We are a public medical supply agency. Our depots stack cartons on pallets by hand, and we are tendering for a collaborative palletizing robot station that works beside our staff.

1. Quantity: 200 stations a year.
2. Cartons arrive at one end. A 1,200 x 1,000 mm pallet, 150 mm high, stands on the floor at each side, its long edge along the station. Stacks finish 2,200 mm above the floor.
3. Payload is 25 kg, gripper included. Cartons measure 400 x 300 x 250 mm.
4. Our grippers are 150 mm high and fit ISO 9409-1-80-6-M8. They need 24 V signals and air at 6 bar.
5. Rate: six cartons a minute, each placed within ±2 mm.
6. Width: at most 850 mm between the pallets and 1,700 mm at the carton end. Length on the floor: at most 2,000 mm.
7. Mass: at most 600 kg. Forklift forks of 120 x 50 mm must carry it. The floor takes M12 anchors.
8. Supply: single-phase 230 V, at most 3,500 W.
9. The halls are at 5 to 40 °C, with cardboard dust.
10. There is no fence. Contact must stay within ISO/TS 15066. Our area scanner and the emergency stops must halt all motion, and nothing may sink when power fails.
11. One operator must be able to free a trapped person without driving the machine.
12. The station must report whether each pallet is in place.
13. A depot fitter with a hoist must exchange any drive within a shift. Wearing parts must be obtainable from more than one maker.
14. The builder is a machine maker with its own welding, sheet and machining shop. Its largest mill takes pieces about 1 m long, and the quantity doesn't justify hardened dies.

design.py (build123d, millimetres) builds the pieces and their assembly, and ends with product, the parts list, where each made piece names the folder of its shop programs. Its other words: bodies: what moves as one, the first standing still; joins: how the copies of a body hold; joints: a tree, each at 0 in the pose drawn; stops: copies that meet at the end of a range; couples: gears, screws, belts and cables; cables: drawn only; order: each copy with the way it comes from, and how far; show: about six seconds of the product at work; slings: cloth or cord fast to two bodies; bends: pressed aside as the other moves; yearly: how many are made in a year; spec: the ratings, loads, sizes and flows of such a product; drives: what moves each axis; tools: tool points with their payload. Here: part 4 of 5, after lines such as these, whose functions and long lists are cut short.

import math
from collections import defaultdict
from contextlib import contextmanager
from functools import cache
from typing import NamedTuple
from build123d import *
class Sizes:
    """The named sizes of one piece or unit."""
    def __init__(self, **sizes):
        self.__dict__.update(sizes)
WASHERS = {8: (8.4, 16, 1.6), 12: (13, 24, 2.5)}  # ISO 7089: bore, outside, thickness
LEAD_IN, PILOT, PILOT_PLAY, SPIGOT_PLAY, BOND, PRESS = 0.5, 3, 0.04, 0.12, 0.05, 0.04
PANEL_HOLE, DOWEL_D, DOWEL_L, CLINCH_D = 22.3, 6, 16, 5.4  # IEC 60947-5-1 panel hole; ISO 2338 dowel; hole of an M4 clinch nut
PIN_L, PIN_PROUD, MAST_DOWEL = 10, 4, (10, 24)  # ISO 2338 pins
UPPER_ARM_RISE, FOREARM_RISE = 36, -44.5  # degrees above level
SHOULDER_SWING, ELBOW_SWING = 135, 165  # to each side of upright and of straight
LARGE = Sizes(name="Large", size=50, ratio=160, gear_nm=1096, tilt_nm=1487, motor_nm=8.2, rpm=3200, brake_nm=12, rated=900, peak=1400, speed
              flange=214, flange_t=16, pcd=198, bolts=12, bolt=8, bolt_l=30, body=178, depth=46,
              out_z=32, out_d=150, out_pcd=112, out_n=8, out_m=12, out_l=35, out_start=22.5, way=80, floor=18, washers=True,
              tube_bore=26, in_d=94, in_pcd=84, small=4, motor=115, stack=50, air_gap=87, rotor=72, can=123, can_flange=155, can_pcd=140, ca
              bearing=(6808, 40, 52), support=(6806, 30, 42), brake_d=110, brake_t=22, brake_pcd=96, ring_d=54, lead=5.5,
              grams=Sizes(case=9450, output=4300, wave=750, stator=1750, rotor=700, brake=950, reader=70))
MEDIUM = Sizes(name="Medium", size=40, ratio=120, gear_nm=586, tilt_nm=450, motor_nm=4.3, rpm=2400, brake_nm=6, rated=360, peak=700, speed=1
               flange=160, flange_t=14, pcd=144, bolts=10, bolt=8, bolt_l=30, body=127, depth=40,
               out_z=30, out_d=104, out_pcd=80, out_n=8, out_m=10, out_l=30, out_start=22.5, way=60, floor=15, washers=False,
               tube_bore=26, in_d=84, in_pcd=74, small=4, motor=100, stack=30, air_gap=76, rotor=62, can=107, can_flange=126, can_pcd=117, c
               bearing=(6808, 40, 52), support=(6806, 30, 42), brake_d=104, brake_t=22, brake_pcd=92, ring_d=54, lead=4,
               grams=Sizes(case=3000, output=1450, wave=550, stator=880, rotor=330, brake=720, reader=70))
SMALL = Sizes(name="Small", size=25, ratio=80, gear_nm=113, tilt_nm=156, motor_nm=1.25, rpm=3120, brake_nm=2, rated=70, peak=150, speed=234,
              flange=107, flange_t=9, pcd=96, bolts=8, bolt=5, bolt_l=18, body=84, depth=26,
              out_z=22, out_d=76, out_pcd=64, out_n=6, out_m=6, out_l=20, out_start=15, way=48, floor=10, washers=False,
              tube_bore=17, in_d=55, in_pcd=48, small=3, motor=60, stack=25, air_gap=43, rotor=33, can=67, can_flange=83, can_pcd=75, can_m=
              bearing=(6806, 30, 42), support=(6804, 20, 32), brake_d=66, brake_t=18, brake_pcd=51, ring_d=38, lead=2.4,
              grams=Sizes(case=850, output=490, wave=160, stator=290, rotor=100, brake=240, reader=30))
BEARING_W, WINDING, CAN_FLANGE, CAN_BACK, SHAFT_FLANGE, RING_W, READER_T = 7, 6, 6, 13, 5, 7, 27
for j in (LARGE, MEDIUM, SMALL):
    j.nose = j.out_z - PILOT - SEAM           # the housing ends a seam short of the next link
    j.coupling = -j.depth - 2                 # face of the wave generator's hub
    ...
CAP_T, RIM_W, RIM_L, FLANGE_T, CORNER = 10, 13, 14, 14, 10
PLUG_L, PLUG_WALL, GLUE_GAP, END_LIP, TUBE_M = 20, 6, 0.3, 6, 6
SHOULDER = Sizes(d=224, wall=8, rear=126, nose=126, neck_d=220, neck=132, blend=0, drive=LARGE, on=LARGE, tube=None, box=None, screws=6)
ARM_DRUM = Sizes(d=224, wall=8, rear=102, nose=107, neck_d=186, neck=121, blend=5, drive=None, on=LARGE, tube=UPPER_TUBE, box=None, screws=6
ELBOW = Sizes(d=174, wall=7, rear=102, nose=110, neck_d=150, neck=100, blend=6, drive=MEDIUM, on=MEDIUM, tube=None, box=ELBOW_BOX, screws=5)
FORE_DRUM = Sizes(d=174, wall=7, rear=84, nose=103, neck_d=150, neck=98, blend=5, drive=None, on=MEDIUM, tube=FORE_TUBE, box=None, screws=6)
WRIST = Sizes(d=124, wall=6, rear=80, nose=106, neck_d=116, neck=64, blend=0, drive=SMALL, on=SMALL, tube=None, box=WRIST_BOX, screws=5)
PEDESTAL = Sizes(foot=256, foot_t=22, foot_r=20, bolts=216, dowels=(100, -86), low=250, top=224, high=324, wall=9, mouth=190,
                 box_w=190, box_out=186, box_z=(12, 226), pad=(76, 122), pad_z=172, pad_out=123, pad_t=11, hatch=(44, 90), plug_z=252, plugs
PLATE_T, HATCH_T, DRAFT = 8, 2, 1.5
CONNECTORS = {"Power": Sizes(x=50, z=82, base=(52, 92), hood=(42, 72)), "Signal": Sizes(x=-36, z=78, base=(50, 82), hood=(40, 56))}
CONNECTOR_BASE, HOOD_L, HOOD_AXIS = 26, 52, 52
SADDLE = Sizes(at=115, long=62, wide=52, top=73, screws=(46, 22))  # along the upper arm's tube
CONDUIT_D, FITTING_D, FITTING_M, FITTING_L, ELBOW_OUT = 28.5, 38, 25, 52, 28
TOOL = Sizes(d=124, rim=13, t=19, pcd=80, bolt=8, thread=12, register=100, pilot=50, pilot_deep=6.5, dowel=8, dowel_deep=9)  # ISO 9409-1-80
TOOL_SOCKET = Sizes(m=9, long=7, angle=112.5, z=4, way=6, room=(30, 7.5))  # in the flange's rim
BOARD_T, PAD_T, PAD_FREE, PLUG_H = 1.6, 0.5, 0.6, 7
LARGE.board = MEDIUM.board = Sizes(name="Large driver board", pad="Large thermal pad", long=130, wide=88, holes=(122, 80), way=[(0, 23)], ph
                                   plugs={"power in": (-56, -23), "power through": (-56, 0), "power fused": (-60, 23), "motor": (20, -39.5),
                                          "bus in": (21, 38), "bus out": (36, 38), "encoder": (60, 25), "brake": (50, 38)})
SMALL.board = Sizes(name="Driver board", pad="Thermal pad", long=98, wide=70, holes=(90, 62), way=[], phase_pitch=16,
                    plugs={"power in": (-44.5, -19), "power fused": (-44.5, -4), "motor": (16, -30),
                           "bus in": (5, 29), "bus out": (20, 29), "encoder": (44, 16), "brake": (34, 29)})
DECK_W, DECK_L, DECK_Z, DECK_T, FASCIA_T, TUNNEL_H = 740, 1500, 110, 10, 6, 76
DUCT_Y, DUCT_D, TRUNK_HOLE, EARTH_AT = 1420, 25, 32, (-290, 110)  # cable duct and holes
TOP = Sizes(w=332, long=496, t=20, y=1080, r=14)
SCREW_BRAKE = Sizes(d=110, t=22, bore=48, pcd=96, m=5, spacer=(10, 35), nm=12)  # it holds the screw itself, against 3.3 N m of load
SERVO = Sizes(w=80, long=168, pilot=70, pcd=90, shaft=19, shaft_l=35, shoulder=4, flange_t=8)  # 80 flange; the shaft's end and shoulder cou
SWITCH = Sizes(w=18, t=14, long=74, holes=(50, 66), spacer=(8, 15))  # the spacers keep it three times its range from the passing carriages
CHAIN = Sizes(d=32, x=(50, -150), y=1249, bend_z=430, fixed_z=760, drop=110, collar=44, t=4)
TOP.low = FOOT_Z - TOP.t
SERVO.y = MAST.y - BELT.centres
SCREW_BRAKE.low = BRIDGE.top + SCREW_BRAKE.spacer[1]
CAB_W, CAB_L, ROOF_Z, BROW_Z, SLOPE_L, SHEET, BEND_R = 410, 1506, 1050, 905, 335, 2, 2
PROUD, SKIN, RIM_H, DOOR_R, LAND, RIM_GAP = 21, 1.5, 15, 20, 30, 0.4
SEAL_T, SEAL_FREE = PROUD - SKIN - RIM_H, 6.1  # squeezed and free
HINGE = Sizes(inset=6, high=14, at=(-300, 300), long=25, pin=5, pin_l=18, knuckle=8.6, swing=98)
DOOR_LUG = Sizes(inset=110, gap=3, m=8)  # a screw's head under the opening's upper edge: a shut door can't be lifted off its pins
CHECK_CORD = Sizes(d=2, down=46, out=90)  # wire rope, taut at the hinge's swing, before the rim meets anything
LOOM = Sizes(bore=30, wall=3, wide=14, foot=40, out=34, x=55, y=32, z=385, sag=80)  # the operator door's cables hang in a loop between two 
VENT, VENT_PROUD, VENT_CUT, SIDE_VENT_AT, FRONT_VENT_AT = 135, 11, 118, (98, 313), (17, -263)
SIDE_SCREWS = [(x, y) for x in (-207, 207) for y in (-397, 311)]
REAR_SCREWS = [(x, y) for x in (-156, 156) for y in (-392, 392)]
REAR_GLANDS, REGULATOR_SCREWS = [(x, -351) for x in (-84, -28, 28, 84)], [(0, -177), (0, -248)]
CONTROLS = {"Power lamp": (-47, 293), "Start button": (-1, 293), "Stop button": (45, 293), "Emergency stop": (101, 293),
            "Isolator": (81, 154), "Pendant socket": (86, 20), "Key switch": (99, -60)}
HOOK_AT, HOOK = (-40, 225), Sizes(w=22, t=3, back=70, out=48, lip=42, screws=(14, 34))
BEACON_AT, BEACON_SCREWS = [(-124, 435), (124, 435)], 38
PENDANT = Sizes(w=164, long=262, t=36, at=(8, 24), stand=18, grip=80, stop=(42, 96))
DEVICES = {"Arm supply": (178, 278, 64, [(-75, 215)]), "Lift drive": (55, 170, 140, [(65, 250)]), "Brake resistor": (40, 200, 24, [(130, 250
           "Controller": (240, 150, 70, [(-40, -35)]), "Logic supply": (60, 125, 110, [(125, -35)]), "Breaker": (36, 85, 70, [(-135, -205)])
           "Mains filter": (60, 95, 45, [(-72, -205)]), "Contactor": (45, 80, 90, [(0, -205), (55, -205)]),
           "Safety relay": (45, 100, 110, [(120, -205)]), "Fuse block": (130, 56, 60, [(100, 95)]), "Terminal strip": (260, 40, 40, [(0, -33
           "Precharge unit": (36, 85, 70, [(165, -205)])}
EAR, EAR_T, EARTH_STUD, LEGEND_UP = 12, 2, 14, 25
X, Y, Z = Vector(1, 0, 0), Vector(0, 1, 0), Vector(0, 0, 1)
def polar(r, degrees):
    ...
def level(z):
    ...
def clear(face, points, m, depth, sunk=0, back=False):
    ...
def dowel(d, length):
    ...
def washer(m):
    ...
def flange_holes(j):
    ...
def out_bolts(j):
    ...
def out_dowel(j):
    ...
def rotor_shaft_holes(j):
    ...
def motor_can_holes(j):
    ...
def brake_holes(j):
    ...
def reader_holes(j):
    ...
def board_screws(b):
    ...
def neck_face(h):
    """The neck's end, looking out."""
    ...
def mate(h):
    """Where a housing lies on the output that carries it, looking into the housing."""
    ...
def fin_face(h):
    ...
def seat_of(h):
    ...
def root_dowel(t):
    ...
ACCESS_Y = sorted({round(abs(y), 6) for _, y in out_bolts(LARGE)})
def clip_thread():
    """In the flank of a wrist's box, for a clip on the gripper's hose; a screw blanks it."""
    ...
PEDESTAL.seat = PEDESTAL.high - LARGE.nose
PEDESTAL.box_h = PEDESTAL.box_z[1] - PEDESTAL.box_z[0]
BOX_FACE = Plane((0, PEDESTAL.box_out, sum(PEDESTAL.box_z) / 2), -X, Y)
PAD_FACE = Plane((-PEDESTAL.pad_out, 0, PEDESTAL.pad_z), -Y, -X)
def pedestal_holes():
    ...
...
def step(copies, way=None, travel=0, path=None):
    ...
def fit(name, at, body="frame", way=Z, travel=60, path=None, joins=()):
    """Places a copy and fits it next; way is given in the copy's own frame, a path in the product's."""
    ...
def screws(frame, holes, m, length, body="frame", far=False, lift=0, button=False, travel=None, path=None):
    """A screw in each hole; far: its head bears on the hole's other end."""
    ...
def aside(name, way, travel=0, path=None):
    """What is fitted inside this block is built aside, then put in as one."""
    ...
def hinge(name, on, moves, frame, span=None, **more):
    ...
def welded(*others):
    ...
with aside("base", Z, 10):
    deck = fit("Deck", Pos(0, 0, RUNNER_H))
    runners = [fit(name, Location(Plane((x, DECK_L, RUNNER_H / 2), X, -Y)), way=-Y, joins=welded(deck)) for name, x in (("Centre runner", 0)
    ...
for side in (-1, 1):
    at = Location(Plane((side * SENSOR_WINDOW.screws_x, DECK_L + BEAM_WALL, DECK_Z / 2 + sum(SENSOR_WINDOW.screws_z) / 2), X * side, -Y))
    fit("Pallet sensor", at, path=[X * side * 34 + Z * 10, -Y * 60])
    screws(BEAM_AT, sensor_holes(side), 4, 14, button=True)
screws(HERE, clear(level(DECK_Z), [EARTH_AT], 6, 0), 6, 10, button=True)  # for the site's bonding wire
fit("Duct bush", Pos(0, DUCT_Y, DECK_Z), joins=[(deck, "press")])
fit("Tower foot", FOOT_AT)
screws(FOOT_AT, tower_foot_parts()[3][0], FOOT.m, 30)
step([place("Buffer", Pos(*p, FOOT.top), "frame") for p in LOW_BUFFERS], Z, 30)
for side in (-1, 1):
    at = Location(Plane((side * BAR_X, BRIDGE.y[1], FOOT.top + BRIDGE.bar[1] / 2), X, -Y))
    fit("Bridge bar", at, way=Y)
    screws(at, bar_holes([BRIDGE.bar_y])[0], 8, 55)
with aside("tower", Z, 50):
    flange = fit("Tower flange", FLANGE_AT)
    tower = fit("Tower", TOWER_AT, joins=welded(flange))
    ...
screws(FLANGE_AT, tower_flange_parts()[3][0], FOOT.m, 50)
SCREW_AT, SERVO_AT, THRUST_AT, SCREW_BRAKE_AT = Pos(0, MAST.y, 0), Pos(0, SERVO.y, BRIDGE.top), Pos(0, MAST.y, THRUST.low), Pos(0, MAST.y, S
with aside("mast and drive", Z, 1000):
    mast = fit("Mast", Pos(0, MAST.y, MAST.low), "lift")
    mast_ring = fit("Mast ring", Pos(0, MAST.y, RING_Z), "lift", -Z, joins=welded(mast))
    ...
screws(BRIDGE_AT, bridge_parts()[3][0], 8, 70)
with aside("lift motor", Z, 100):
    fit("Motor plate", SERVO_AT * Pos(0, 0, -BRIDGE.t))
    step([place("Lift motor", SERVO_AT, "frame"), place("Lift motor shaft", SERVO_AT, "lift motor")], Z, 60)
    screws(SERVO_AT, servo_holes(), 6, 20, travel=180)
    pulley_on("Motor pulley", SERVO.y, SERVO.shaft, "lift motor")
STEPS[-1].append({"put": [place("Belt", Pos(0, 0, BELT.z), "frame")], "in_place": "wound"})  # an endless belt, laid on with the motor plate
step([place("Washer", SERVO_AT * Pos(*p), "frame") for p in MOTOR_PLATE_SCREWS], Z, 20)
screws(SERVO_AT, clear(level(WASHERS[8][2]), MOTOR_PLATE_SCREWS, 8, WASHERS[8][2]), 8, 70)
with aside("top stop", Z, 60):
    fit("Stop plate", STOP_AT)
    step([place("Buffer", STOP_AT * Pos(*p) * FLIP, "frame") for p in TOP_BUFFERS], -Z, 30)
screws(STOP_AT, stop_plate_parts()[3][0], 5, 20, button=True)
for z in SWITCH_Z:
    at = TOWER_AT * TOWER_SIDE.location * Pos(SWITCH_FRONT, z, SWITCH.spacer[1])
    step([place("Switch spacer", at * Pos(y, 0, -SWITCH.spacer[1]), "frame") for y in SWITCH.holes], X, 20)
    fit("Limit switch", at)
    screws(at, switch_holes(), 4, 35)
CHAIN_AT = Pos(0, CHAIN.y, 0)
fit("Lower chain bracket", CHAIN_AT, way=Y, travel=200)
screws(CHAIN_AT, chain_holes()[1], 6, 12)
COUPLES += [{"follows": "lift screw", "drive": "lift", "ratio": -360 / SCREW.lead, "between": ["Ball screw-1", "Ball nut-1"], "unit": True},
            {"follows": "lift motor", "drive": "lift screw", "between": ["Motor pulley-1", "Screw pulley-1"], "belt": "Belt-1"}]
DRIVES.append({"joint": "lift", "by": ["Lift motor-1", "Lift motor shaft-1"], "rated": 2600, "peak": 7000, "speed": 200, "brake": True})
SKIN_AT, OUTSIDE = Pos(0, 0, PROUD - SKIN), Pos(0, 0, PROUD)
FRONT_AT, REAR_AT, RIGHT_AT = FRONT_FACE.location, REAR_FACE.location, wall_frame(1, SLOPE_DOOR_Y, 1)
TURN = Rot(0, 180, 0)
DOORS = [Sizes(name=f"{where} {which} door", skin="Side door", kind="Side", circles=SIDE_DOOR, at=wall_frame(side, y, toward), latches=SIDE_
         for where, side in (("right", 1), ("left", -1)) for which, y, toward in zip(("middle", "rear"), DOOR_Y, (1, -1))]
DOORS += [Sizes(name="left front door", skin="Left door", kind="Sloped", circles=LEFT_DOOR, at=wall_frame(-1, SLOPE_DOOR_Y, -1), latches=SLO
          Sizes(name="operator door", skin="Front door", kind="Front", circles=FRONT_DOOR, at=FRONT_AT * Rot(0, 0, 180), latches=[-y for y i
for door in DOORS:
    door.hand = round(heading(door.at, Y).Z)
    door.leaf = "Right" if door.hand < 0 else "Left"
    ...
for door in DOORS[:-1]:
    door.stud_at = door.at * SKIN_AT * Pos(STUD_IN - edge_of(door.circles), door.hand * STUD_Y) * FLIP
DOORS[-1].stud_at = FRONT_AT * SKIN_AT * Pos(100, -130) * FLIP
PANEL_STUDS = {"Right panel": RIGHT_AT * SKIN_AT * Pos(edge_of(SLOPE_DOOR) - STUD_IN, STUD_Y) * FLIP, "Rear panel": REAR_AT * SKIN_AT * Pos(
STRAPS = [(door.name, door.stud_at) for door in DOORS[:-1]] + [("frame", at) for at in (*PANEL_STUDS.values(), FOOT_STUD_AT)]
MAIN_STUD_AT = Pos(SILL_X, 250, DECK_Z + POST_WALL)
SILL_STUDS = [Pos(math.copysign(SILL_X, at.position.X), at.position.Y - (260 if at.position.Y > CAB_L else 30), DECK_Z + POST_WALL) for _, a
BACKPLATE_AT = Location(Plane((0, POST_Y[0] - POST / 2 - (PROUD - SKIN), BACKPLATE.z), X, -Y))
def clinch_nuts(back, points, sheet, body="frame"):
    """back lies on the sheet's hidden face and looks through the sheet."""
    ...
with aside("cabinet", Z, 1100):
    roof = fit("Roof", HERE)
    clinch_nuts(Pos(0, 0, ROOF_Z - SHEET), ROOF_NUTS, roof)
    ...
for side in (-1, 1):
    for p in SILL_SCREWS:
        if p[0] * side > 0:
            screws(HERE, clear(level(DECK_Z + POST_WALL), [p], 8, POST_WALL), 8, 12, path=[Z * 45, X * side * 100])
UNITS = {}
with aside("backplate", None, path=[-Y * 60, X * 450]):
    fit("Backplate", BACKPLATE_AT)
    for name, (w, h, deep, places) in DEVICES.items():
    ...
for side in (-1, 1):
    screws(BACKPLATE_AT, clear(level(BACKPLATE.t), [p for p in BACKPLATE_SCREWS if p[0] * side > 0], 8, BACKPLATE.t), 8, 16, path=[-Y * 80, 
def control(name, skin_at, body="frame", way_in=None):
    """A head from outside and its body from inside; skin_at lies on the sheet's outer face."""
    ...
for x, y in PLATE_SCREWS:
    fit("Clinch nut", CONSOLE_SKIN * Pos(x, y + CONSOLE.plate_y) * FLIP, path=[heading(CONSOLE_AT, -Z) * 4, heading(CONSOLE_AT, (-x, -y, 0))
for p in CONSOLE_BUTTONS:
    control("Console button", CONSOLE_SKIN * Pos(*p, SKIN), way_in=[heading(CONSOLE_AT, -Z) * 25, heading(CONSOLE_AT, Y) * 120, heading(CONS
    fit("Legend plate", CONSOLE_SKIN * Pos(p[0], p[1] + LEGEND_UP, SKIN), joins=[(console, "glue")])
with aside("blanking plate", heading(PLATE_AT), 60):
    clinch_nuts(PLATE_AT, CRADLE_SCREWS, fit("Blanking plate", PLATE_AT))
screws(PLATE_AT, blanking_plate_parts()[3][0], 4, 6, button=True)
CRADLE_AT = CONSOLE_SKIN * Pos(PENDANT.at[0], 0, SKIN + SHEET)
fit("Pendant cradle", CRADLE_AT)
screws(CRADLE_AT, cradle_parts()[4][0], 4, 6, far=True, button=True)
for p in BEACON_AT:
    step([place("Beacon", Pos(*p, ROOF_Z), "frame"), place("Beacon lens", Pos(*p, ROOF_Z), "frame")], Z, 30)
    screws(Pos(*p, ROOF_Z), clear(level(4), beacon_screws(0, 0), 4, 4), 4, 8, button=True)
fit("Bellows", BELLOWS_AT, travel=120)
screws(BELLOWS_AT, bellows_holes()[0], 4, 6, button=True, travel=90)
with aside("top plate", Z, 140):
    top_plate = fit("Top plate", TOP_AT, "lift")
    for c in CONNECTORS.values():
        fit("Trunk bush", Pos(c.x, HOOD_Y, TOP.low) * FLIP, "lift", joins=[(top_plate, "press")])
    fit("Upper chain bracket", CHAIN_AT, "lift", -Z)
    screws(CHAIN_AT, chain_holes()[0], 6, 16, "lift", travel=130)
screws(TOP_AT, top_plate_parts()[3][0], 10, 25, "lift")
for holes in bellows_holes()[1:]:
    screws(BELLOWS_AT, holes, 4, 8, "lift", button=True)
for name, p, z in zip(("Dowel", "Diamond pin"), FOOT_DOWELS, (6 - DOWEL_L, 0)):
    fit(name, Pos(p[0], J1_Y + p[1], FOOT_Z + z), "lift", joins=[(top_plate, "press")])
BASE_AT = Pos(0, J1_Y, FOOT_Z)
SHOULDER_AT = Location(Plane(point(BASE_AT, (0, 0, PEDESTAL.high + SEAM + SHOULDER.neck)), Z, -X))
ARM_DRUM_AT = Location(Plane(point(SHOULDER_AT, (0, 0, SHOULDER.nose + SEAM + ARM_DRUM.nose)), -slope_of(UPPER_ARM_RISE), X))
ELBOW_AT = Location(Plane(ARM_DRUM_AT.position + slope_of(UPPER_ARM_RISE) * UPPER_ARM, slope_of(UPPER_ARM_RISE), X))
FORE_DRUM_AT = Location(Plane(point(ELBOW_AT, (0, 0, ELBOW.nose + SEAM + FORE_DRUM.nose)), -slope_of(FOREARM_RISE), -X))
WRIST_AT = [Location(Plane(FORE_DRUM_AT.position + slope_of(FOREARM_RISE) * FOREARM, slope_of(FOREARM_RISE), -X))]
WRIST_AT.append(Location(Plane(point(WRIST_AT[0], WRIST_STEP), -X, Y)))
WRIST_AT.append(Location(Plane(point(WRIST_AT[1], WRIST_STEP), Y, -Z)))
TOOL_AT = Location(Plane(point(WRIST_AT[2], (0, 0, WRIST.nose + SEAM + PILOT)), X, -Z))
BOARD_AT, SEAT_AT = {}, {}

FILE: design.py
def cartridge(joint, j, at, housing_copy, on, moves, mate_at, span):
    """Builds one joint's drive aside and screws it into its housing."""
    n, spins, out_at, axis = j.name, f"{joint} rotor", mate_at * Pos(0, 0, -j.out_z), heading(at)
    SEAT_AT[joint] = at
    with aside(f"{joint} cartridge", axis, j.nose - j.end_z + 20):
        case, output, wave = place(f"{n} reducer case", at, on), place(f"{n} reducer output", out_at, moves), place(f"{n} wave generator", at, spins)
        step([case, output, wave])
        magnets_last = j.rotor > j.bearing[2]  # a wide ring passes over the bearing, and would cover the shaft's screws
        with aside(f"{joint} shaft", -axis, 20):  # bearing and hub are pressed on while the shaft's flange stands on the anvil
            shaft = fit(f"{n} rotor shaft", at, spins, -Z, 20)
            if not magnets_last:
                magnets = fit(f"{n} rotor", at, spins, -Z, 110, joins=[(shaft, "glue")])
            bearing_at = at * Pos(0, 0, j.wall_z - BEARING_W)
            inner, outer = place(f"{n} bearing inner ring", bearing_at, spins), place(f"{n} bearing outer ring", bearing_at, on)
            step([inner, outer], -axis, 60)
            JOINS.append([inner, shaft, "press"])
            fit(f"{n} brake hub", at, spins, -Z, 50, joins=[(shaft, "press")])
        screws(at, rotor_shaft_holes(j)[0], j.small, 12, spins, far=True, travel=110)
        if magnets_last:
            magnets = fit(f"{n} rotor", at, spins, -Z, 110, joins=[(shaft, "glue")])
        with aside(f"{joint} stator", -axis, 140):
            can = fit(f"{n} motor can", at, on)
            fit(f"{n} wave spring", at * Pos(0, 0, j.spring_z), on, travel=100)
            coils = fit(f"{n} stator", at, on, travel=100, joins=[(can, "glue")])
        JOINS.append([outer, can, "glue"])
        screws(at, motor_can_holes(j)[0], j.can_m, 12 if j is SMALL else 16, on, far=True, travel=130)
        fit(f"{n} brake", at, on, -Z, 50)  # its disc slides on to the hub's splines
        screws(at, brake_holes(j), j.small, 20, on)
        fit(f"{n} motor encoder ring", at, spins, -Z, 20, joins=[(shaft, "glue")])
        tube = fit(f"{n} cable tube", out_at, moves, -Z, j.out_z - j.end_z + 10, joins=[(output, "glue")])
        fit(f"{n} output encoder ring", out_at, moves, -Z, 20, joins=[(tube, "glue")])
        support_at = at * Pos(0, 0, j.support_z)
        inner, outer = place(f"{n} tube bearing inner ring", support_at, moves), place(f"{n} tube bearing outer ring", support_at, on)
        step([inner, outer], -axis, 20)
        JOINS.append([inner, tube, "press"])
        fit(f"{n} encoder reader", at, on, -Z, 30, joins=[(outer, "glue")])
        screws(at, reader_holes(j), 3, 8, on, travel=40)
    screws(at, flange_holes(j), j.bolt, j.bolt_l, on, travel=60)
    fit(f"{n} wiper", at, on, travel=15, joins=[(housing_copy, "press")])
    hinge(joint, on, moves, at, span)
    hinge(spins, on, spins, at)
    COUPLES.append({"follows": spins, "drive": joint, "ratio": -j.ratio, "between": [wave, output], "unit": True})
    DRIVES.append({"joint": joint, "by": [coils, magnets], "rated": j.rated, "peak": j.peak, "speed": j.speed, "brake": True})


def driver(joint, b, at, body):
    """The joint's driver board on its thermal pad."""
    fit(b.pad, at, body)
    BOARD_AT[joint] = b, at * Pos(0, 0, PAD_T)
    fit(b.name, BOARD_AT[joint][1], body)
    screws(BOARD_AT[joint][1], clear(level(BOARD_T), board_screws(b), 3, BOARD_T), 3, 6, body)


def pinned(name, at, face, j, body):
    """Sets a link on a reducer's output. Its pin is pressed in on the bench first, so that no force goes through the reducer's bearing."""
    with aside(f"{body} root", heading(at, face.z_dir), 20):
        copy = fit(name, at, body)
        fit("Diamond pin", at * face.location * Pos(*out_dowel(j)[0]) * Rot(0, 0, j.dowel_angle) * FLIP, body, travel=20, joins=[(copy, "press")])
    return copy


def bolted(name, h, at, body, path=None, on_tube=False):
    """Sets a housing on the output or the tube's end ring before it and bolts it from inside."""
    face, j = mate(h), h.on
    copy = fit(name, at, body, face.z_dir, 20) if on_tube else pinned(name, at, face, j, body)
    reach = h.rear + h.nose if h.tube else h.neck + (h.box.out if h.box else 0)
    under = WASHERS[j.out_m][2] if j.washers else 0
    if j.washers:  # hardened, and captive on their screws: 40 kN each is 130 MPa on the casting, and eight grip 2700 N m
        step([place("Output washer", at * face.location * Pos(*p, j.floor), body) for p in out_bolts(j)], heading(at, face.z_dir), reach, path)
    screws(at, clear(face, out_bolts(j), j.out_m, j.floor + under, back=True), j.out_m, j.out_l, body, far=True, travel=reach, path=path)
    return copy


def cap_frame(h, at):
    return at * Pos(0, 0, -h.rear) * FLIP


def capped(name, h, at, body):
    fit(name, cap_frame(h, at), body)
    screws(cap_frame(h, at), cap_holes(h), 4, 12, body)


def finned(joint, name, h, at, body):
    face = at * fin_face(h).location
    with aside(f"{joint} driver", heading(face), 40):
        fit(name, face, body)
        driver(joint, h.drive.board, face * COVER_BOARD.location, body)
    screws(face, fin_cover_holes(h.box)[0], 3, 8, body)


def link(name, h, at, drum, next_mate, body):
    """A tube, bonded and pinned to its root flange and end ring, and dowelled to its drum."""
    root, t = at * neck_face(h).location, h.tube
    tube_at = root * Pos(0, 0, FLANGE_T)
    fit("Dowel", root * Pos(*root_dowel(t)[0], 5 - DOWEL_L), body, joins=[(drum, "press")])
    with aside(name.lower(), heading(root), 30):
        tube = fit(f"{name} tube", tube_at, body)
        flange = fit(f"{name} flange", root, body, -Z, t.lap + 10, joins=[(tube, "glue")])
        ring = fit(f"{name} end ring", next_mate * Pos(0, 0, -END_LIP - PILOT), body, travel=t.lap + 10, joins=[(tube, "glue")])
        for holes, plug in zip(tube_pins(t), (flange, flange, ring, ring)):
            fit("Link pin", tube_at * Location(Plane(holes.at[0] - holes.out * PIN_L, z_dir=holes.out)), body, travel=20, joins=[(plug, "press")])
    screws(root, root_flange_holes(t)[0], TUBE_M, 20, body)
    fit("Dowel", next_mate * Pos(*out_dowel(t.end)[0], 5 - DOWEL_L), body, joins=[(ring, "press")])
    return tube_at


PLATE_FACE = BASE_AT * BOX_FACE.location
with aside("arm", Z, 40):
    pedestal = fit("Pedestal", BASE_AT, "lift")
    cartridge("base", LARGE, BASE_AT * Pos(0, 0, PEDESTAL.seat) * Rot(0, 0, 90), pedestal, "lift", "shoulder", SHOULDER_AT * mate(SHOULDER).location, [-180, 180])
    with aside("base driver", Y, 40):
        fit("Connector plate", PLATE_FACE, "lift")
        driver("base", LARGE.board, PLATE_FACE * PLATE_BOARD.location, "lift")
        for kind, c in CONNECTORS.items():
            c.at = PLATE_FACE * Pos(*connector_at(c), PLATE_T)
            c.socket = fit(f"{kind} socket", c.at, "lift")
            screws(c.at, clear(level(4), connector_screws(c), 4, 4), 4, 10, "lift", travel=40)
    screws(PLATE_FACE, connector_plate_parts()[3][0], 4, 12, "lift")
    fit("Service cover", BASE_AT * PAD_FACE.location, "lift")
    screws(BASE_AT * PAD_FACE.location, service_cover_parts()[3][0], 3, 8, "lift", button=True)
    for holes in pedestal_holes()[6:]:
        screws(BASE_AT, holes, 8, 10, "lift")

    shoulder = bolted("Shoulder housing", SHOULDER, SHOULDER_AT, "shoulder", [Z * 40, X * 250])  # the screws go in by the barrel's end, the driver by its crown
    for x, y in out_bolts(LARGE):
        at = SHOULDER_AT * mate(SHOULDER).location * Pos(x, y, SHOULDER.neck - PILOT) * Rot(0, 0, 180 * (y < 0))
        fit("Inner plug" if abs(y) < sum(ACCESS_Y) / 2 else "Outer plug", at, "shoulder", travel=20, joins=[(shoulder, "glue")])
    cartridge("shoulder", LARGE, SHOULDER_AT * Pos(0, 0, seat_of(SHOULDER)), shoulder, "shoulder", "upper arm", ARM_DRUM_AT * mate(ARM_DRUM).location,
              [UPPER_ARM_RISE - 90 - SHOULDER_SWING, UPPER_ARM_RISE - 90 + SHOULDER_SWING])
    SHOULDER_CAP_AT = cap_frame(SHOULDER, SHOULDER_AT)
    ELBOW_FITTING_AT = SHOULDER_CAP_AT * Pos(0, 0, CAP_T) * Rot(0, 0, -80)
    with aside("shoulder driver", X, 40):
        fit("Shoulder cap", SHOULDER_CAP_AT, "shoulder")
        driver("shoulder", LARGE.board, SHOULDER_CAP_AT * SHOULDER_BOARD.location, "shoulder")
        fit("Elbow fitting", ELBOW_FITTING_AT, "shoulder")  # it swivels on the shoulder's axis as the conduit goes round with the upper arm, and is drawn in one piece
    screws(SHOULDER_CAP_AT, cap_holes(SHOULDER), 4, 12, "shoulder")

    drum = bolted("Upper arm drum", ARM_DRUM, ARM_DRUM_AT, "upper arm")
    capped("Upper arm cap", ARM_DRUM, ARM_DRUM_AT, "upper arm")
    SADDLE_AT = link("Upper arm", ARM_DRUM, ARM_DRUM_AT, drum, ELBOW_AT * mate(ELBOW).location, "upper arm") * SADDLE_AXIS.location
    fit("Conduit saddle", SADDLE_AT, "upper arm")
    screws(SADDLE_AT, saddle_holes()[1], 4, 14, "upper arm", button=True)
    fit("Straight fitting", SADDLE_AT * Pos(0, 0, SADDLE.top), "upper arm")
    elbow = bolted("Elbow housing", ELBOW, ELBOW_AT, "upper arm", on_tube=True)
    cartridge("elbow", MEDIUM, ELBOW_AT * Pos(0, 0, seat_of(ELBOW)), elbow, "upper arm", "forearm", FORE_DRUM_AT * mate(FORE_DRUM).location,
              [UPPER_ARM_RISE - FOREARM_RISE - ELBOW_SWING, UPPER_ARM_RISE - FOREARM_RISE + ELBOW_SWING])
    finned("elbow", "Elbow cover", ELBOW, ELBOW_AT, "upper arm")
    capped("Elbow cap", ELBOW, ELBOW_AT, "upper arm")

    drum = bolted("Forearm drum", FORE_DRUM, FORE_DRUM_AT, "forearm")
    capped("Forearm cap", FORE_DRUM, FORE_DRUM_AT, "forearm")
    link("Forearm", FORE_DRUM, FORE_DRUM_AT, drum, WRIST_AT[0] * mate(WRIST).location, "forearm")
    WRIST_JOINTS, WRIST_BODIES = ("wrist pitch", "wrist yaw", "flange"), ("forearm", "wrist 1", "wrist 2", "flange")
    mates = [at * mate(WRIST).location for at in WRIST_AT[1:]] + [TOOL_AT]
    for joint, at, on, moves, mate_at, turn in zip(WRIST_JOINTS, WRIST_AT, WRIST_BODIES, WRIST_BODIES[1:], mates, (180, 180, 360)):
        wrist = bolted("Wrist housing", WRIST, at, on, on_tube=on == "forearm")
        cartridge(joint, SMALL, at * Pos(0, 0, seat_of(WRIST)), wrist, on, moves, mate_at, [-turn, turn])
        finned(joint, "Wrist cover", WRIST, at, on)
        capped("Wrist cap", WRIST, at, on)
        screws(at, clip_thread(), 3, 6, on, button=True)
    pinned("Tool flange", TOOL_AT, Plane.XY, SMALL, "flange")
    screws(TOOL_AT, tool_flange_holes()[0], 6, 20, "flange")
    TOOL_SOCKET_AT = TOOL_AT * SOCKET_FACE.location
    fit("Tool socket", TOOL_SOCKET_AT, "flange", travel=20)
for p in pedestal_holes()[1].at:
    screws(BASE_AT, pedestal_holes()[1]._replace(at=[p]), 12, 35, "lift", path=[Z * 10, X * math.copysign(300, p.X)])
for kind, c in CONNECTORS.items():
    c.gland_at = c.at * Location(Plane((0, -c.hood[1] / 2, HOOD_AXIS), X, -Y))
    with aside(f"{kind.lower()} plug", Y, 60):
        fit(f"{kind} hood", c.at, "lift", joins=[(c.socket, "snap")])  # two levers lock over its pegs
        fit(f"{kind} gland", c.gland_at, "lift")


# Doors and panels
def vent(at, skin, body, fan):
    fit("Vent grille", at, body, joins=[(skin, "snap")])
    if fan:
        fit("Fan", at * Pos(0, 0, -14) * FLIP, body)
        screws(at * Pos(0, 0, -14) * FLIP, fan_holes(), 4, 35, body)


def hung(high, at, low, mirrored):
    """A rim or seal whose outline is drawn the other way round is turned over."""
    return at * Pos(0, 0, low) * (Pos(0, 0, high) * TURN if mirrored else HERE)


FRONT_OUT = FRONT_AT * OUTSIDE
DOOR_CLAMP_AT, FRAME_CLAMP_AT = Location(Plane((LOOM.x, SKIN - PROUD, LOOM.z), X, Y)), Location(Plane((INNER_W / 2, LOOM.y, LOOM.z), -Y, -X))
fit("Loom clamp", FRAME_CLAMP_AT, path=[-X * 150, -Y * 200], joins=[(walls[1], "glue")])
for door in DOORS:
    body, mirrored, outward = door.name, door.kind == "Sloped", heading(door.at)
    door.seal = fit(f"{door.kind} seal", hung(SEAL_FREE, door.at, 0, mirrored), way=-Z if mirrored else Z, joins=[(walls[door.side], "glue")])
    door.latch_at = [door.at * Pos(*p, PROUD) for p in latch_places(door.circles, door.latches)]
    with aside(body, None, path=[Z * (HINGE.pin_l + 1), outward * 150]):
        skin = fit(door.skin, FRONT_OUT * TURN if door.side == 0 else door.at * SKIN_AT, body)
        door.rim = fit(f"{door.kind} rim", hung(RIM_H, door.at, SEAL_T, mirrored), body, Z if mirrored else -Z, joins=welded(skin))
        BENDS.append([door.seal, door.rim])  # the rim presses into the foam as the door shuts
        sockets = [fit(f"{door.leaf} hinge socket", at, body, Y * door.hand, joins=welded(skin)) for at in door.pins]
        for k, at in enumerate(door.latch_at, 1):
            latch = place("Latch body", at, body)
            step([latch, place("Latch spindle", at, f"{body} latch {k}")], outward, 40)
            JOINS.append([latch, skin, "snap"])
        fit("Earth stud", door.stud_at, body, joins=welded(skin))
        fit("Cord stud", door.cord_at[0], body, joins=welded(skin))
        fit("Panel post", door.lug_at, body, -Z, joins=welded(skin))
        fit("Door pull", door.at * Pos(*latch_places(door.circles, [door.pull])[0], PROUD), body, joins=[(skin, "snap")])
        if door.vent:
            vent(door.at * Pos(*door.vent, PROUD), skin, body, True)
        if door.side == 0:
            clinch_nuts(FRONT_AT * SKIN_AT, HOOK_SCREWS, skin, body)
            fit("Loom clamp", DOOR_CLAMP_AT, body, joins=[(skin, "glue")])
            for x, y in list(CONTROLS.values())[:3]:
                fit("Legend plate", FRONT_OUT * Pos(x, y + LEGEND_UP), body, joins=[(skin, "glue")])
            vent(FRONT_OUT * Pos(*FRONT_VENT_AT), skin, body, False)
            fit("Stop label", FRONT_OUT * Pos(*CONTROLS["Emergency stop"]), body)
            for name, p in CONTROLS.items():
                control(name, FRONT_OUT * Pos(*p), body)
            fit("Pendant plug", FRONT_OUT * Pos(*CONTROLS["Pendant socket"]), body, joins=[("Pendant socket-1", "press")])  # pushed in and locked by its coupling ring
            fit("Cable hook", FRONT_OUT * Pos(*HOOK_AT), body)
            screws(FRONT_OUT * Pos(*HOOK_AT), hook_parts()[4][0], 4, 8, body, far=True, button=True)
    swing = [0, HINGE.swing] if door.hand < 0 else [-HINGE.swing, 0]
    hinge(body, "frame", body, door.pins[0], swing, after={f"{body} latch {k}": 90 for k in (1, 2)}, lifts_off=True, holds_by="hand")


def way_from(door, at, deep):
    """From the inside of a shut door out through an opening that has no panel yet."""
    inward = heading(door.at, -Z) * deep
    return [inward, Y * 1100] if door.kind == "Side" else [inward, Y * (200 - at.position.Y) + Z * (600 - at.position.Z), X * 450]

for door in DOORS:
    screws(door.lug_at, clear(level(0), [(0, 0)], DOOR_LUG.m, 0, back=True), DOOR_LUG.m, 12, door.name, path=way_from(door, door.lug_at, 62))
    for k, at in enumerate(door.latch_at, 1):
        body, cam_at, way_out = f"{door.name} latch {k}", at * Pos(0, 0, -LATCH_DEEP - CAM_T), way_from(door, at, 62)
        cam = fit("Latch cam", cam_at, body, path=way_out)
        screws(cam_at, clear(level(0), [(0, 0)], 5, CAM_T, back=True), 5, 10, body, button=True, path=way_out)
        hinge(body, door.name, body, at, holds_by=[cam, walls[door.side]])  # the latch stops it inside after a quarter turn
for name, kind, at, points, wall in (("Right panel", "Sloped", RIGHT_AT, SIDE_SCREWS, walls[1]), ("Rear panel", "Rear", REAR_AT, REAR_SCREWS, rear_wall)):
    fit(f"{kind} seal", at, joins=[(wall, "glue")])
    with aside(name.lower(), heading(at), 150):
        skin = fit(name, at * SKIN_AT)
        fit(f"{kind} rim", at * Pos(0, 0, SEAL_T), way=-Z, joins=welded(skin))
        fit("Earth stud", PANEL_STUDS[name], joins=welded(skin))
        if kind == "Sloped":
            vent(at * Pos(*SIDE_VENT_AT, PROUD), skin, "frame", True)
        else:
            for p in REAR_GLANDS:
                fit("Panel gland", at * Pos(*p, PROUD))
                fit("Gland nut", at * SKIN_AT * Pos(*p) * FLIP)
            AIR_AT = at * SKIN_AT * Pos(0, sum(y for _, y in REGULATOR_SCREWS) / 2) * TURN
            fit("Air unit", AIR_AT)
            screws(at * SKIN_AT, rear_panel_parts()[3][2], 5, 8, button=True)
    step([place("Cup washer", at * Pos(*p, PROUD), "frame") for p in points], heading(at), 20)
    screws(at, clear(level(PROUD + 2), points, 8, 2), 8, 16, button=True)
step([place("Beam gland", BEAM_AT * Location(Plane(p, z_dir=Y)), "frame") for p in crossbeam_holes()[1].at], Z, 30)
PENDANT_AT = CRADLE_AT * Pos(0, PENDANT.at[1], SHEET + PENDANT.stand)
step([place(name, PENDANT_AT * (Pos(*PENDANT.stop) if name == "Pendant stop" else HERE), "frame") for name in ("Pendant", "Pendant face", "Pendant screen", "Pendant stop")], heading(PENDANT_AT), 60)
JOINS.append(["Pendant-1", "Pendant cradle-1", "rests"])

# ---------------------------------------------------------------- cables
# 230 V, 16 A: rear gland > isolator > terminal strip > 20 A breaker > filter > arm supply, lift drive and logic supply. Earth runs in each mains cable,
#   from the terminal strip to studs on the cabinet's sill and the operator door, from the sills by straps to the other doors, the panels and the tower,
#   and through the power connector to the arm.
# 48 V drives, 63 A (120 A peak): arm supply > 63 A fuse > two DC contactors in series > braking resistor and drag chain > power connector > the six
#   driver boards, each with a keyed plug in and one out. 10 mm2 runs to the elbow; its board's 30 A fuse feeds 4 mm2 to the wrist, and each wrist board's
#   20 A fuse 2.5 mm2 to the next. The large boards drive J1 and J2 (58 A, 90 A peak) and
#   J3 (25 A, 50 A peak), the small ones the wrist (9 A, 20 A peak). Each reads its joint's two encoders at 3.3 V.
#   The pre-charge unit lies across the second contactor and is fed by that contactor's channel of the safety relay: it fills the boards' link capacitors
#   through its resistor, and its timer then closes the contactor.
# Signal cable, ten cores, fuse block > drag chain > signal connector > the six boards, by a plug in and a plug out:
#   48 V logic, 2 A, taken ahead of the contactors; 48 V safe, 3.15 A, through both channels of the safety relay, which alone feeds the boards' gate drivers
#   and the six brakes (each behind a 1 A fuse and its board's switch); ground; the controller's bus A and B; 24 V, 2 A and two inputs and two outputs of
#   the controller for the tool, which pass through the boards to the tool socket with ground and the bus. The bus is terminated at the controller
#   and, by its slide switch, on the flange's board.
# Lift: its drive feeds the motor and its brake by one cable (4 A, 12 A peak), reads the encoder by another, and switches the screw's brake.
#   Its own resistor takes what the motor feeds back on the way down.
# 24 V, 10 A: logic supply > controller and safety relay; the controller serves limit switches, pallet sensors, buttons, lamp, beacons, fans, valve and pendant.
# Stop: the door's and the pendant's emergency stops and the site's scanner open both channels of the safety relay. It signals the controller at once, which stops
#   the axes under power and holds them while the brakes close (stop category 1). After 0.5 s its contacts drop both DC contactors, the pre-charge unit,
#   the 48 V safe rail, and the lift drive's torque enable and brake supply. Whatever the processors do, and however the motors feed back, the bridges
#   are then without gate drive and all eight brakes close by their springs. The start button resets the relay.
# Freeing a trapped person: with the key switch at release, the first console button, while it is held, feeds the safe rail past the relay. The contactors
#   stay open; the brake of the one axis that is picked on the pendant opens, and its shorted motor damps it as it is moved by hand.
# Air, 6 bar: rear gland > air unit > rear gland, for the hose of the user's gripper.
# In the arm each cable is a bundle of loose, fine-stranded cores in a PTFE sleeve. It is tied only beside the boards, so that the whole run between two
#   boards takes a joint's twist; the plugs pass through the cable tubes one after the other. Plugs and ties are left undrawn
POWER, SIGNAL, MAINS, EARTH = "#e07820 rubber", "#7d8087 rubber", "black rubber", "#b8c030 rubber"
LEADS, LEAD_D = ("#c02020 rubber", "black rubber"), 1.6  # the two flying leads of a brake or a fan


def cable(d, finish, *legs):
    """Each leg: a body, a frame, then places along the way with the heading there."""
    CABLES.append({"d": d, "finish": finish, "through": [[body, listed(point(frame, p)), listed(heading(frame, way))] for body, frame, *stations in legs for p, way in stations]})


def plug(joint, body, name, way, beside=0):
    b, at = BOARD_AT[joint]
    return body, at * Pos(beside, 0), ((*b.plugs[name], BOARD_T + PLUG_H), way)


def through_joint(joint, j, on, moves, side):
    """The twisting run inside a joint's cable tube."""
    return [(on, SEAT_AT[joint], ((0, side, j.end_z - 4), Z)), (moves, SEAT_AT[joint], ((0, side, j.out_z + 2), Z))]


def round_motor(h, at, body, side):
    """From the neck round the motor can toward the board."""
    r = (h.drive.can / 2 + h.d / 2 - h.wall) / 2
    return body, at, ((-0.93 * r, side * 0.42 * r, -4), (0.55, side, -0.1)), ((0, side * r, -18), (1, 0, -0.3))


def joint_leads(joint, j, body, motor_way, back_way):
    """Motor, brake and encoder leads from a cartridge to its board."""
    # Each phase wire wears a glass-fibre sleeve through the can's notch
    at = SEAT_AT[joint]
    for k, y in enumerate(j.lead_y, -1):
        cable(j.lead, POWER, (body, at * Pos(0, y), ((j.motor / 2 - 4, 0, j.lead_z), X), ((j.can / 2 + 2, 0, j.lead_z), X), *motor_way),
              plug(joint, body, "motor", -Z if motor_way else (0, -0.6, -1), k * j.board.phase_pitch))
    for finish, a in zip(LEADS, (17, 23)):
        cable(LEAD_D, finish, (body, at, ((*polar(j.brake_d / 2, a), j.brake_z + 7), (*polar(1, a), back_way))), plug(joint, body, "brake", -Z, (a - 20) / 3))
    cable(4, SIGNAL, (body, at, ((*polar(j.ring_d / 2 + 4, 25), j.end_z + 8), (*polar(1, 25), back_way))), plug(joint, body, "encoder", -Z))


joint_leads("base", LARGE, "lift", [((92, 0, LARGE.lead_z - 26), (0.5, 0, -1))], 0)
joint_leads("shoulder", LARGE, "shoulder", [((86, 0, LARGE.lead_z - 26), -Z)], -1.5)
joint_leads("elbow", MEDIUM, "upper arm", [], 0)
for joint, body in zip(WRIST_JOINTS, WRIST_BODIES):
    joint_leads(joint, SMALL, body, [], 0)

CHAIN_R, CHAIN_TOP = (CHAIN.x[0] - CHAIN.x[1]) / 2, TOP.low - CHAIN.drop


def in_chain(y):
    return [("frame", CHAIN_AT, ((CHAIN.x[1], y, CHAIN.fixed_z + 30), -Z), ((CHAIN.x[1], y, CHAIN.bend_z), -Z), ((CHAIN.x[1] + CHAIN_R, y, CHAIN.bend_z - CHAIN_R), X)),
            ("lift", CHAIN_AT, ((CHAIN.x[0], y, CHAIN.bend_z), Z), ((CHAIN.x[0], y, CHAIN_TOP), Z))]


def in_conduit(y):
    return [("shoulder", ELBOW_FITTING_AT, ((FITTING_L - 8, y, ELBOW_OUT), X), ((FITTING_L + 12, y, ELBOW_OUT), X)), ("upper arm", BASE_AT, ((140, 152 + y, 535 - y), (-0.6, 0.55, 0.6))),
            ("upper arm", SADDLE_AT, ((0, y, SADDLE.top + FITTING_L + 105), -Z), ((0, y, SADDLE.top + FITTING_L - 18), -Z))]


def terminal(unit, x=0, low=False, out=True):
    """A terminal on the front of a unit of the backplate."""
    _, h, deep, _ = DEVICES[unit.rsplit("-", 1)[0]]
    return "frame", UNITS[unit], ((x, (8 - h / 2) if low else (h / 2 - 8), deep), Z if out else -Z)


def past_backplate(x, back=True):
    """Over the backplate's top edge."""
    stations = [((x, 290, 900), (0, 0, 1) if back else (0, 0, -1)), ((x, 490, 985), Y if back else -Y)]
    return ("frame", HERE, *(stations if back else stations[::-1]))


cable(CHAIN.d, "black plastic", *in_chain(0))  # a round drag chain 1,210 long, whose bend rises by half the lift
cable(CONDUIT_D, "black plastic", *in_conduit(0))
TRUNKS = ((POWER, "Power", "power in", ("power through", "power fused"), -1, "Contactor-2", (14, 12, 12, 8, 6)), (SIGNAL, "Signal", "bus in", ("bus out", "bus out"), 1, "Fuse block-1", (8, 6, 6, 6, 6)))
for finish, kind, inlet, (through, outlet), side, source, (d_lift, d_base, d_arm, d_fore, d_wrist) in TRUNKS:
    c, off, near, lane = CONNECTORS[kind], side * (11.5 - d_base / 2), side * (7 - d_wrist / 2), side * (9.2 - d_arm / 2)
    rise = [((c.x, side * 7, CHAIN_TOP + 34), Z)] if kind == "Power" else [((CHAIN.x[0] - 3, 7, CHAIN_TOP + 32), Z), ((5, 4, CHAIN_TOP + 62), (-1, 0, 0.15))]
    cable(d_lift, finish, terminal(source), past_backplate(-150 + side * 12), ("frame", HERE, ((-150 + side * 12, 1100, 960), Y)), *in_chain(side * 7),
          ("lift", CHAIN_AT, *rise), ("lift", c.gland_at, ((0, 0, 46), -Z), ((0, 0, -8), -Z)))
    cable(d_base, finish, ("lift", c.at, ((0, 0, 0), -Z), ((0, 42, -62), Y)), plug("base", "lift", inlet, -Z))
    cable(d_base, finish, plug("base", "lift", through, Z), ("lift", BASE_AT, ((-off * 6, 112, 100), -Z), ((-off, 55, 46), -Y)), *through_joint("base", LARGE, "lift", "shoulder", off),
          ("shoulder", SHOULDER_AT, ((-84, off, -44), -Z), ((-50, off * 7, -88), (1, side * 0.6, -0.1))), plug("shoulder", "shoulder", inlet, (0.3, 0, -1)))
    cable(d_arm, finish, plug("shoulder", "shoulder", through, (0, 0, 1)), ("shoulder", SHOULDER_CAP_AT, ((0, lane, -6), Z), ((0, lane, CAP_T + 12), Z)),
          *in_conduit(lane), ("upper arm", SADDLE_AT, ((0, lane, 50), -Z), ((50, side * 6, 0), X)),
          ("upper arm", ELBOW_AT, ((-ELBOW.neck - 10, side * 6, 0), X)), round_motor(ELBOW, ELBOW_AT, "upper arm", side), plug("elbow", "upper arm", inlet, (-0.3, -side * 0.6, -0.7)))
    cable(d_fore, finish, plug("elbow", "upper arm", outlet, (-0.5, 0, 1)), ("upper arm", ELBOW_AT, ((66, side * 8, -78), (-0.3, 0, -1)), ((30, side * 8, -101), -X)),
          *through_joint("elbow", MEDIUM, "upper arm", "forearm", side * 6),
          ("forearm", FORE_DRUM_AT, ((-70, side * 6, 0), -X)), ("forearm", WRIST_AT[0], ((-WRIST.neck - 10, side * 5, 0), X)), round_motor(WRIST, WRIST_AT[0], "forearm", side),
          plug("wrist pitch", "forearm", inlet, (-0.3, -side * 0.5, -0.8)))
    for k, (joint, at, on, moves) in enumerate(zip(WRIST_JOINTS, WRIST_AT, WRIST_BODIES, WRIST_BODIES[1:])):
        start = [plug(joint, on, outlet, (-0.6, 0, 1)), (on, at, ((24, side * 6, -76), -X)), *through_joint(joint, SMALL, on, moves, near)]
        if k < 2:
            cable(d_wrist, finish, *start, round_motor(WRIST, WRIST_AT[k + 1], moves, side), plug(WRIST_JOINTS[k + 1], moves, inlet, (-0.3, -side * 0.5, -0.8)))
        elif kind == "Signal":
            cable(4, finish, *start[:-1], (moves, TOOL_AT, ((0, 0, -12), Z)), (moves, TOOL_SOCKET_AT, ((0, 0, (TOOL_SOCKET.room[0] - TOOL.d) / 2), Z), ((0, 0, -TOOL_SOCKET.long), Z)))


def at_hinge(z):
    """Inside the cabinet, behind the operator door's hinge."""
    return "frame", HERE, ((120, 120, z), Y)


def round_loop(u, v, z):
    """Down through the operator door's clamp, round the loop and up through the frame's, at a place (u, v) in the bundle."""
    return [("operator door", DOOR_CLAMP_AT, ((u, 0, LOOM.out + v), Y)), ("frame", HERE, ((LOOM.x + 55, LOOM.y + v, LOOM.z - LOOM.sag + u), X)),
            ("frame", FRAME_CLAMP_AT, ((-v, 0, LOOM.out + u), Y)), at_hinge(z)]


def from_door(d, lane, name, z, y=0):
    """From the terminals of a control on the operator door, and round the loop. Lanes count like a clock's hours."""
    u, v = polar((LOOM.bore - d - 1) / 2, 30 * lane)
    terminals = point(FRONT_OUT, (CONTROLS[name][0], CONTROLS[name][1] + y, -SKIN - 46))
    down = [((LOOM.x + u, 65 + v, LOOM.z + 90), -Z)] if terminals.Z > LOOM.z + 180 else []
    return [("operator door", HERE, (tuple(terminals), Y), *down), *round_loop(u, v, z)]


def backward(*legs):
    return [(body, frame, *((p, -Vector(way)) for p, way in stations[::-1])) for body, frame, *stations in legs[::-1]]


def under_backplate(x):
    return "frame", HERE, ((x, 640, 140), -Y), ((x, 440, 140), -Y)


def from_gland(k):
    return "frame", REAR_AT, ((*REAR_GLANDS[k], PROUD + 20), -Z), ((*REAR_GLANDS[k], -20), -Z)


def link_units(d, finish, a, b):
    cable(d, finish, terminal(*a), terminal(*b, False))


cable(11, MAINS, from_gland(0), ("frame", HERE, ((150, 1300, 165), -Y), ((150, 760, 165), -Y)), under_backplate(150), *backward(*from_door(11, 0, "Isolator", 500, -13)))
cable(9, MAINS, *from_door(9, 2, "Isolator", 560, 13), terminal("Terminal strip-1", 100, False, False))
link_units(8, MAINS, ("Terminal strip-1", -100, False), ("Breaker-1", 0, True))
link_units(8, MAINS, ("Breaker-1", 0, False), ("Mains filter-1", 0, False))
link_units(6, MAINS, ("Mains filter-1", 12, True), ("Logic supply-1", -12, True))
cable(8, MAINS, terminal("Mains filter-1", 0, True), ("frame", BACKPLATE_AT, ((-70, -80, 170), Y)), terminal("Arm supply-1", -60, True, False))
cable(6, MAINS, terminal("Mains filter-1", -12, True), ("frame", BACKPLATE_AT, ((-20, -40, 200), Y)), terminal("Lift drive-1", -12, True, False))
link_units(12, POWER, ("Arm supply-1", 60, True), ("Fuse block-1", -48, True))
cable(12, POWER, terminal("Fuse block-1", -36, True), ("frame", BACKPLATE_AT, ((30, -50, 175), -Y)), terminal("Contactor-1", 0, False, False))
link_units(12, POWER, ("Contactor-1", 0, True), ("Contactor-2", 0, True))
cable(7, POWER, terminal("Contactor-2", 12), ("frame", BACKPLATE_AT, ((110, 0, 200), Y)), terminal("Brake resistor-1", 0, True, False))
link_units(6, SIGNAL, ("Controller-1", 84, False), ("Fuse block-1", -12, True))
cable(5, SIGNAL, terminal("Fuse block-1", 36, True), ("frame", BACKPLATE_AT, ((150, -50, 185), -Y)), terminal("Safety relay-1", 0, False, False))  # the safe rail, there and back
cable(4, SIGNAL, *from_door(4, 3, "Key switch", 540, 8), terminal("Fuse block-1", 24, False, False))
cable(4, SIGNAL, ("frame", CONSOLE_SKIN, ((CONSOLE_BUTTONS[0][0], CONSOLE_BUTTONS[0][1] + 8, -46), -Z)), terminal("Fuse block-1", 36, False, False))
for finish, x in zip(LEADS, (-1, 1)):
    cable(LEAD_D, finish, terminal("Lift drive-1", x), past_backplate(95 + x), ("frame", HERE, ((110 + x, 640, 600), -Z)),
          ("frame", SCREW_BRAKE_AT, ((*polar(SCREW_BRAKE.d / 2, 2 * x - 60), 14), (*polar(-1, -60), 0))))
link_units(5, SIGNAL, ("Logic supply-1", -12, False), ("Controller-1", 96, False))
link_units(5, SIGNAL, ("Logic supply-1", 12, True), ("Safety relay-1", 6, False))
link_units(4, SIGNAL, ("Safety relay-1", -6, True), ("Precharge unit-1", 6, True))
for finish, y, start, end in ((POWER, -250, (-6, True), (-12, True)), (POWER, -160, (-6, False), (-12, False)), (SIGNAL, -205, (6, False), (12, True))):  # both sides of the main contact, and the coil
    cable(4, finish, terminal("Precharge unit-1", *start), ("frame", BACKPLATE_AT, ((120, y, 160), -X)), terminal("Contactor-2", *end, False))
link_units(4, SIGNAL, ("Safety relay-1", 6, True), ("Contactor-1", 12, True))
link_units(5, SIGNAL, ("Safety relay-1", -6, False), ("Controller-1", 96, True))
link_units(5, SIGNAL, ("Controller-1", 72, False), ("Lift drive-1", 12, True))
cable(5, SIGNAL, terminal("Safety relay-1", -12), ("frame", BACKPLATE_AT, ((90, 10, 215), Y)), terminal("Lift drive-1", 0, True, False))
cable(10, SIGNAL, from_gland(3), ("frame", HERE, ((-120, 1380, 190), -Y), ((-150, 1250, 175), -Y), ((-150, 760, 170), -Y)), under_backplate(-148),
      ("frame", BACKPLATE_AT, ((0, -300, 170), X)), terminal("Safety relay-1", 12, True, False))
for k, name in enumerate(("Pendant socket", "Start button")):
    cable(4, SIGNAL, *from_door(4, 4 + k, name, 600 - 12 * k, 4), terminal("Safety relay-1", -12 * k, bool(k), False))
for d, finish, x, z in ((8, POWER, -6, 115), (6, SIGNAL, 6, 145)):
    cable(d, finish, terminal("Lift drive-1", 2 * x), past_backplate(65 + 2 * x), ("frame", HERE, ((30 + x, 600, 600), -Z)), ("frame", SERVO_AT, ((x, -SERVO.w / 2 - 14, z), Y)))
for k, name in enumerate(name for name in CONTROLS if name != "Isolator"):
    unit = ("Safety relay-1", 12, False) if name == "Emergency stop" else ("Controller-1", 12 * k - 24, True)
    d = 7 if name == "Pendant socket" else 4
    cable(d, SIGNAL, *from_door(d, 6 + k, name, 690 - 12 * k), terminal(*unit, False))
for k, p in enumerate(CONSOLE_BUTTONS):
    cable(4, SIGNAL, ("frame", CONSOLE_SKIN, ((*p, -46), -Z)), terminal("Controller-1", 12 * k - 36, False, False))
for k, p in enumerate(BEACON_AT):
    cable(5, SIGNAL, ("frame", Pos(*p, ROOF_Z), ((0, 0, 0), -Z), ((0, -20, -45), (0, -1, -0.5)), ((0, -150, -170), -Z)), terminal("Controller-1", 132 * k - 84, False, False))
for k, (body, at) in enumerate((("left front door", DOORS[4].at * Pos(*LEFT_VENT_AT)), ("frame", RIGHT_AT * Pos(*SIDE_VENT_AT)))):
    for finish, x in zip(LEADS, (-1, 1)):
        slack = [("frame", HERE, ((-160, 345 + 2 * x, 510), X))] if body != "frame" else []  # a hanging loop lets the door open
        cable(LEAD_D, finish, (body, at, ((x, -45, -18), -Z)), *slack, terminal("Controller-1", 180 * k - 96 + x, False, False))
for k, at in enumerate(PLACES["Limit switch"]):
    cable(4, SIGNAL, ("frame", at, ((SWITCH.long, 0, SWITCH.t / 2), X), ((SWITCH.long + 20, 0, 25 + 5 * k), Z), ((30, -25, 45 + 5 * k), -X)), under_backplate(165 + 5 * k),
          ("frame", BACKPLATE_AT, ((165, -300, 150), Y)), terminal("Controller-1", 48 + 12 * k, True, False))
for side, at in zip((-1, 1), PLACES["Pallet sensor"]):
    cable(4, SIGNAL, ("frame", at, ((26, 0, -15), (-1, 0, -0.5))), ("frame", HERE, ((side * 60, DECK_L + 50, DECK_Z / 2), X * -side), ((side * 4, DECK_L + 4, DECK_Z / 2), -Y),
          ((side * 4, DUCT_Y, RUNNER_H - 8), Z), ((side * 4, DUCT_Y, DECK_Z + 6), Z), ((-165 + side * 3, 1370, 150), -Y)), under_backplate(-165 + side * 3),
          ("frame", BACKPLATE_AT, ((-165, -300, 130), Y)), terminal("Controller-1", side * 6 - 90, True, False))
cable(4, SIGNAL, ("frame", AIR_AT, ((65, 62, 33), Y)), ("frame", HERE, ((140, 1330, 400), -Y), ((140, 760, 260), -Y)), under_backplate(135),
      ("frame", BACKPLATE_AT, ((135, -330, 160), Y)), terminal("Controller-1", 36, True, False))
for k, side in ((1, -1), (2, 1)):  # air in, and air out to the gripper
    cable(10, "#3070c0 plastic", from_gland(k), ("frame", AIR_AT, ((side * 90, -100, 80), Y), ((side * 125, -36, 40), Y), ((side * 90, 0, 33), X * -side)))
DOOR_EARTH = backward(("operator door", DOOR_CLAMP_AT, ((20, -36, LOOM.out), -X)), *round_loop(0, 0, 470))  # in the middle of the loom, with more slack than the mains
for body, stud, x, slack in (("frame", MAIN_STUD_AT, 120, []), ("operator door", DOORS[-1].stud_at, 96, DOOR_EARTH)):
    cable(4, EARTH, terminal("Terminal strip-1", x, True), *slack, (body, stud, ((0, 0, EARTH_STUD), -Z)))
for (body, stud), sill_stud in zip(STRAPS, SILL_STUDS):
    slack = [((0, -70, 110), -Z)] if body != "frame" else []
    cable(4, EARTH, (body, stud, ((0, 0, EARTH_STUD), Z)), ("frame", sill_stud, *slack, ((0, 0, EARTH_STUD), -Z)))

for door in DOORS:
    a, b = (x + edge_of(door.circles) - HINGE.inset for x in (CHECK_CORD.out, edge_of(door.circles) - LAND / 2))  # from the hinge to its two studs
    sag = math.sqrt(a * b * (1 - math.cos(math.radians(HINGE.swing))) / 2)  # as it hangs behind the shut door
    cable(CHECK_CORD.d, "steel", (door.name, door.cord_at[0], ((0, 0, EARTH_STUD), Z)), ("frame", door.cord_at[1], (((a - b) / 2, door.hand * sag, 40), X), ((0, 0, EARTH_STUD), -Z)))

# The pendant's lead hangs in four turns on the hook.
COIL = Sizes(d=8, r=100, turns=4, hang=HOOK_AT[1] - HOOK.back + 14)
coil = []

for k in range(4 * COIL.turns + 1):
    turn, angle = k / 4, 180 + 90 * k
    r = COIL.r + 18 - 11 * turn
    x, y = polar(r, angle)
    coil.append(((HOOK_AT[0] - 16 + 0.98 * x, COIL.hang + 7 * (COIL.turns - turn) - r + y, 10 + 7.5 * turn), (*polar(1, angle + 90), 0)))
cable(COIL.d, "#c5383c rubber", ("frame", PENDANT_AT, ((-56, -PENDANT.long / 2 - 22, 12), -Y)), ("frame", HERE, ((-118, -38, 870), (-0.5, -0.5, -1))), ("operator door", FRONT_OUT, *coil,
      ((HOOK_AT[0] + 10, -30, 75), (1, 0.1, 0.6)), ((CONTROLS["Pendant socket"][0] - 30, 0, 135), (1, 0.6, -0.2)), ((*CONTROLS["Pendant socket"], 74), -Z)))


if __name__ == "__main__":
    assembly = Compound(children=[
        PLACES["Deck"][0] * make_deck(),  # Deck-1
        PLACES["Centre runner"][0] * make_centre_runner(),  # Centre runner-1
        *[at * piece for piece in [make_side_runner()] for at in PLACES["Side runner"]],  # Side runner
        PLACES["Fascia"][0] * make_fascia(),  # Fascia-1
        PLACES["Crossbeam"][0] * make_crossbeam(),  # Crossbeam-1
        PLACES["Left outrigger"][0] * make_left_outrigger(),  # Left outrigger-1
        *[at * piece for piece in [make_beam_end()] for at in PLACES["Beam end"]],  # Beam end
        PLACES["Right outrigger"][0] * make_right_outrigger(),  # Right outrigger-1
        *[at * piece for piece in [make_pallet_sensor()] for at in PLACES["Pallet sensor"]],  # Pallet sensor
        PLACES["Duct bush"][0] * make_duct_bush(),  # Duct bush-1
        PLACES["Tower foot"][0] * make_tower_foot(),  # Tower foot-1
        PLACES["Tower"][0] * make_tower(),  # Tower-1
        PLACES["Tower flange"][0] * make_tower_flange(),  # Tower flange-1
        *[at * piece for piece in [dowel(DOWEL_D, PIN_L)] for at in PLACES["Datum pin"]],  # Datum pin
        *[at * piece for piece in [make_gusset()] for at in PLACES["Gusset"]],  # Gusset
        *[at * piece for piece in [make_bridge_bar()] for at in PLACES["Bridge bar"]],  # Bridge bar
        *[at * piece for piece in [make_rail()] for at in PLACES["Rail"]],  # Rail
        *[at * piece for piece in [make_buffer()] for at in PLACES["Buffer"]],  # Buffer
        *[at * piece for piece in [weld_stud()] for at in PLACES["Earth stud"]],  # Earth stud
        *[at * piece for piece in [weld_stud()] for at in PLACES["Cord stud"]],  # Cord stud
        PLACES["Mast"][0] * make_mast(),  # Mast-1
        PLACES["Nut plate"][0] * make_nut_plate(),  # Nut plate-1
        PLACES["Mast cap"][0] * make_mast_cap(),  # Mast cap-1
        PLACES["Mast ring"][0] * make_mast_ring(),  # Mast ring-1
        *[at * piece for piece in [dowel(*MAST_DOWEL)] for at in PLACES["Mast dowel"]],  # Mast dowel
        PLACES["Carriage plate"][0] * make_carriage_plate(),  # Carriage plate-1
        *[at * piece for piece in [make_carriage()] for at in PLACES["Carriage"]],  # Carriage
        PLACES["Switch dog"][0] * make_switch_dog(),  # Switch dog-1
        PLACES["Ball screw"][0] * make_ball_screw(),  # Ball screw-1
        PLACES["Ball nut"][0] * make_ball_nut(),  # Ball nut-1
        PLACES["Drive bridge"][0] * make_drive_bridge(),  # Drive bridge-1
        PLACES["Screw bearing"][0] * make_screw_bearing(),  # Screw bearing-1
        PLACES["Bearing sleeve"][0] * make_bearing_sleeve(),  # Bearing sleeve-1
        PLACES["Lock nut"][0] * make_lock_nut(),  # Lock nut-1
        PLACES["Screw pulley"][0] * make_screw_pulley(),  # Screw pulley-1
        *[at * piece for piece in [make_key()] for at in PLACES["Key"]],  # Key
        *[at * piece for piece in [make_end_washer()] for at in PLACES["End washer"]],  # End washer
        *[at * piece for piece in [make_brake_spacer()] for at in PLACES["Brake spacer"]],  # Brake spacer
        PLACES["Screw brake"][0] * make_screw_brake(),  # Screw brake-1
        PLACES["Screw brake hub"][0] * make_screw_brake_hub(),  # Screw brake hub-1
        PLACES["Motor plate"][0] * make_motor_plate(),  # Motor plate-1
        PLACES["Lift motor"][0] * make_lift_motor(),  # Lift motor-1
        PLACES["Lift motor shaft"][0] * make_lift_motor_shaft(),  # Lift motor shaft-1
        PLACES["Motor pulley"][0] * make_motor_pulley(),  # Motor pulley-1
        PLACES["Belt"][0] * make_belt(),  # Belt-1
        *[at * piece for piece in [washer(8)] for at in PLACES["Washer"]],  # Washer
        PLACES["Stop plate"][0] * make_stop_plate(),  # Stop plate-1
        *[at * piece for piece in [make_limit_switch()] for at in PLACES["Limit switch"]],  # Limit switch
        *[at * piece for piece in [make_switch_spacer()] for at in PLACES["Switch spacer"]],  # Switch spacer
        PLACES["Lower chain bracket"][0] * make_lower_chain_bracket(),  # Lower chain bracket-1
        PLACES["Roof"][0] * make_roof(),  # Roof-1
        *[at * piece for piece in [make_clinch_nut()] for at in PLACES["Clinch nut"]],  # Clinch nut
        PLACES["Rear wall"][0] * make_rear_wall(),  # Rear wall-1
        *[at * piece for piece in [make_side_frame()] for at in PLACES["Side frame"]],  # Side frame
        *[at * piece for piece in [make_post()] for at in PLACES["Post"]],  # Post
        *[at * piece for piece in [make_panel_post()] for at in PLACES["Panel post"]],  # Panel post
        *[at * piece for piece in [make_sill()] for at in PLACES["Sill"]],  # Sill
        *[at * piece for piece in [hinge_leaf(False, -1)] for at in PLACES["Left hinge pin"]],  # Left hinge pin
        *[at * piece for piece in [hinge_leaf(False, 1)] for at in PLACES["Right hinge pin"]],  # Right hinge pin
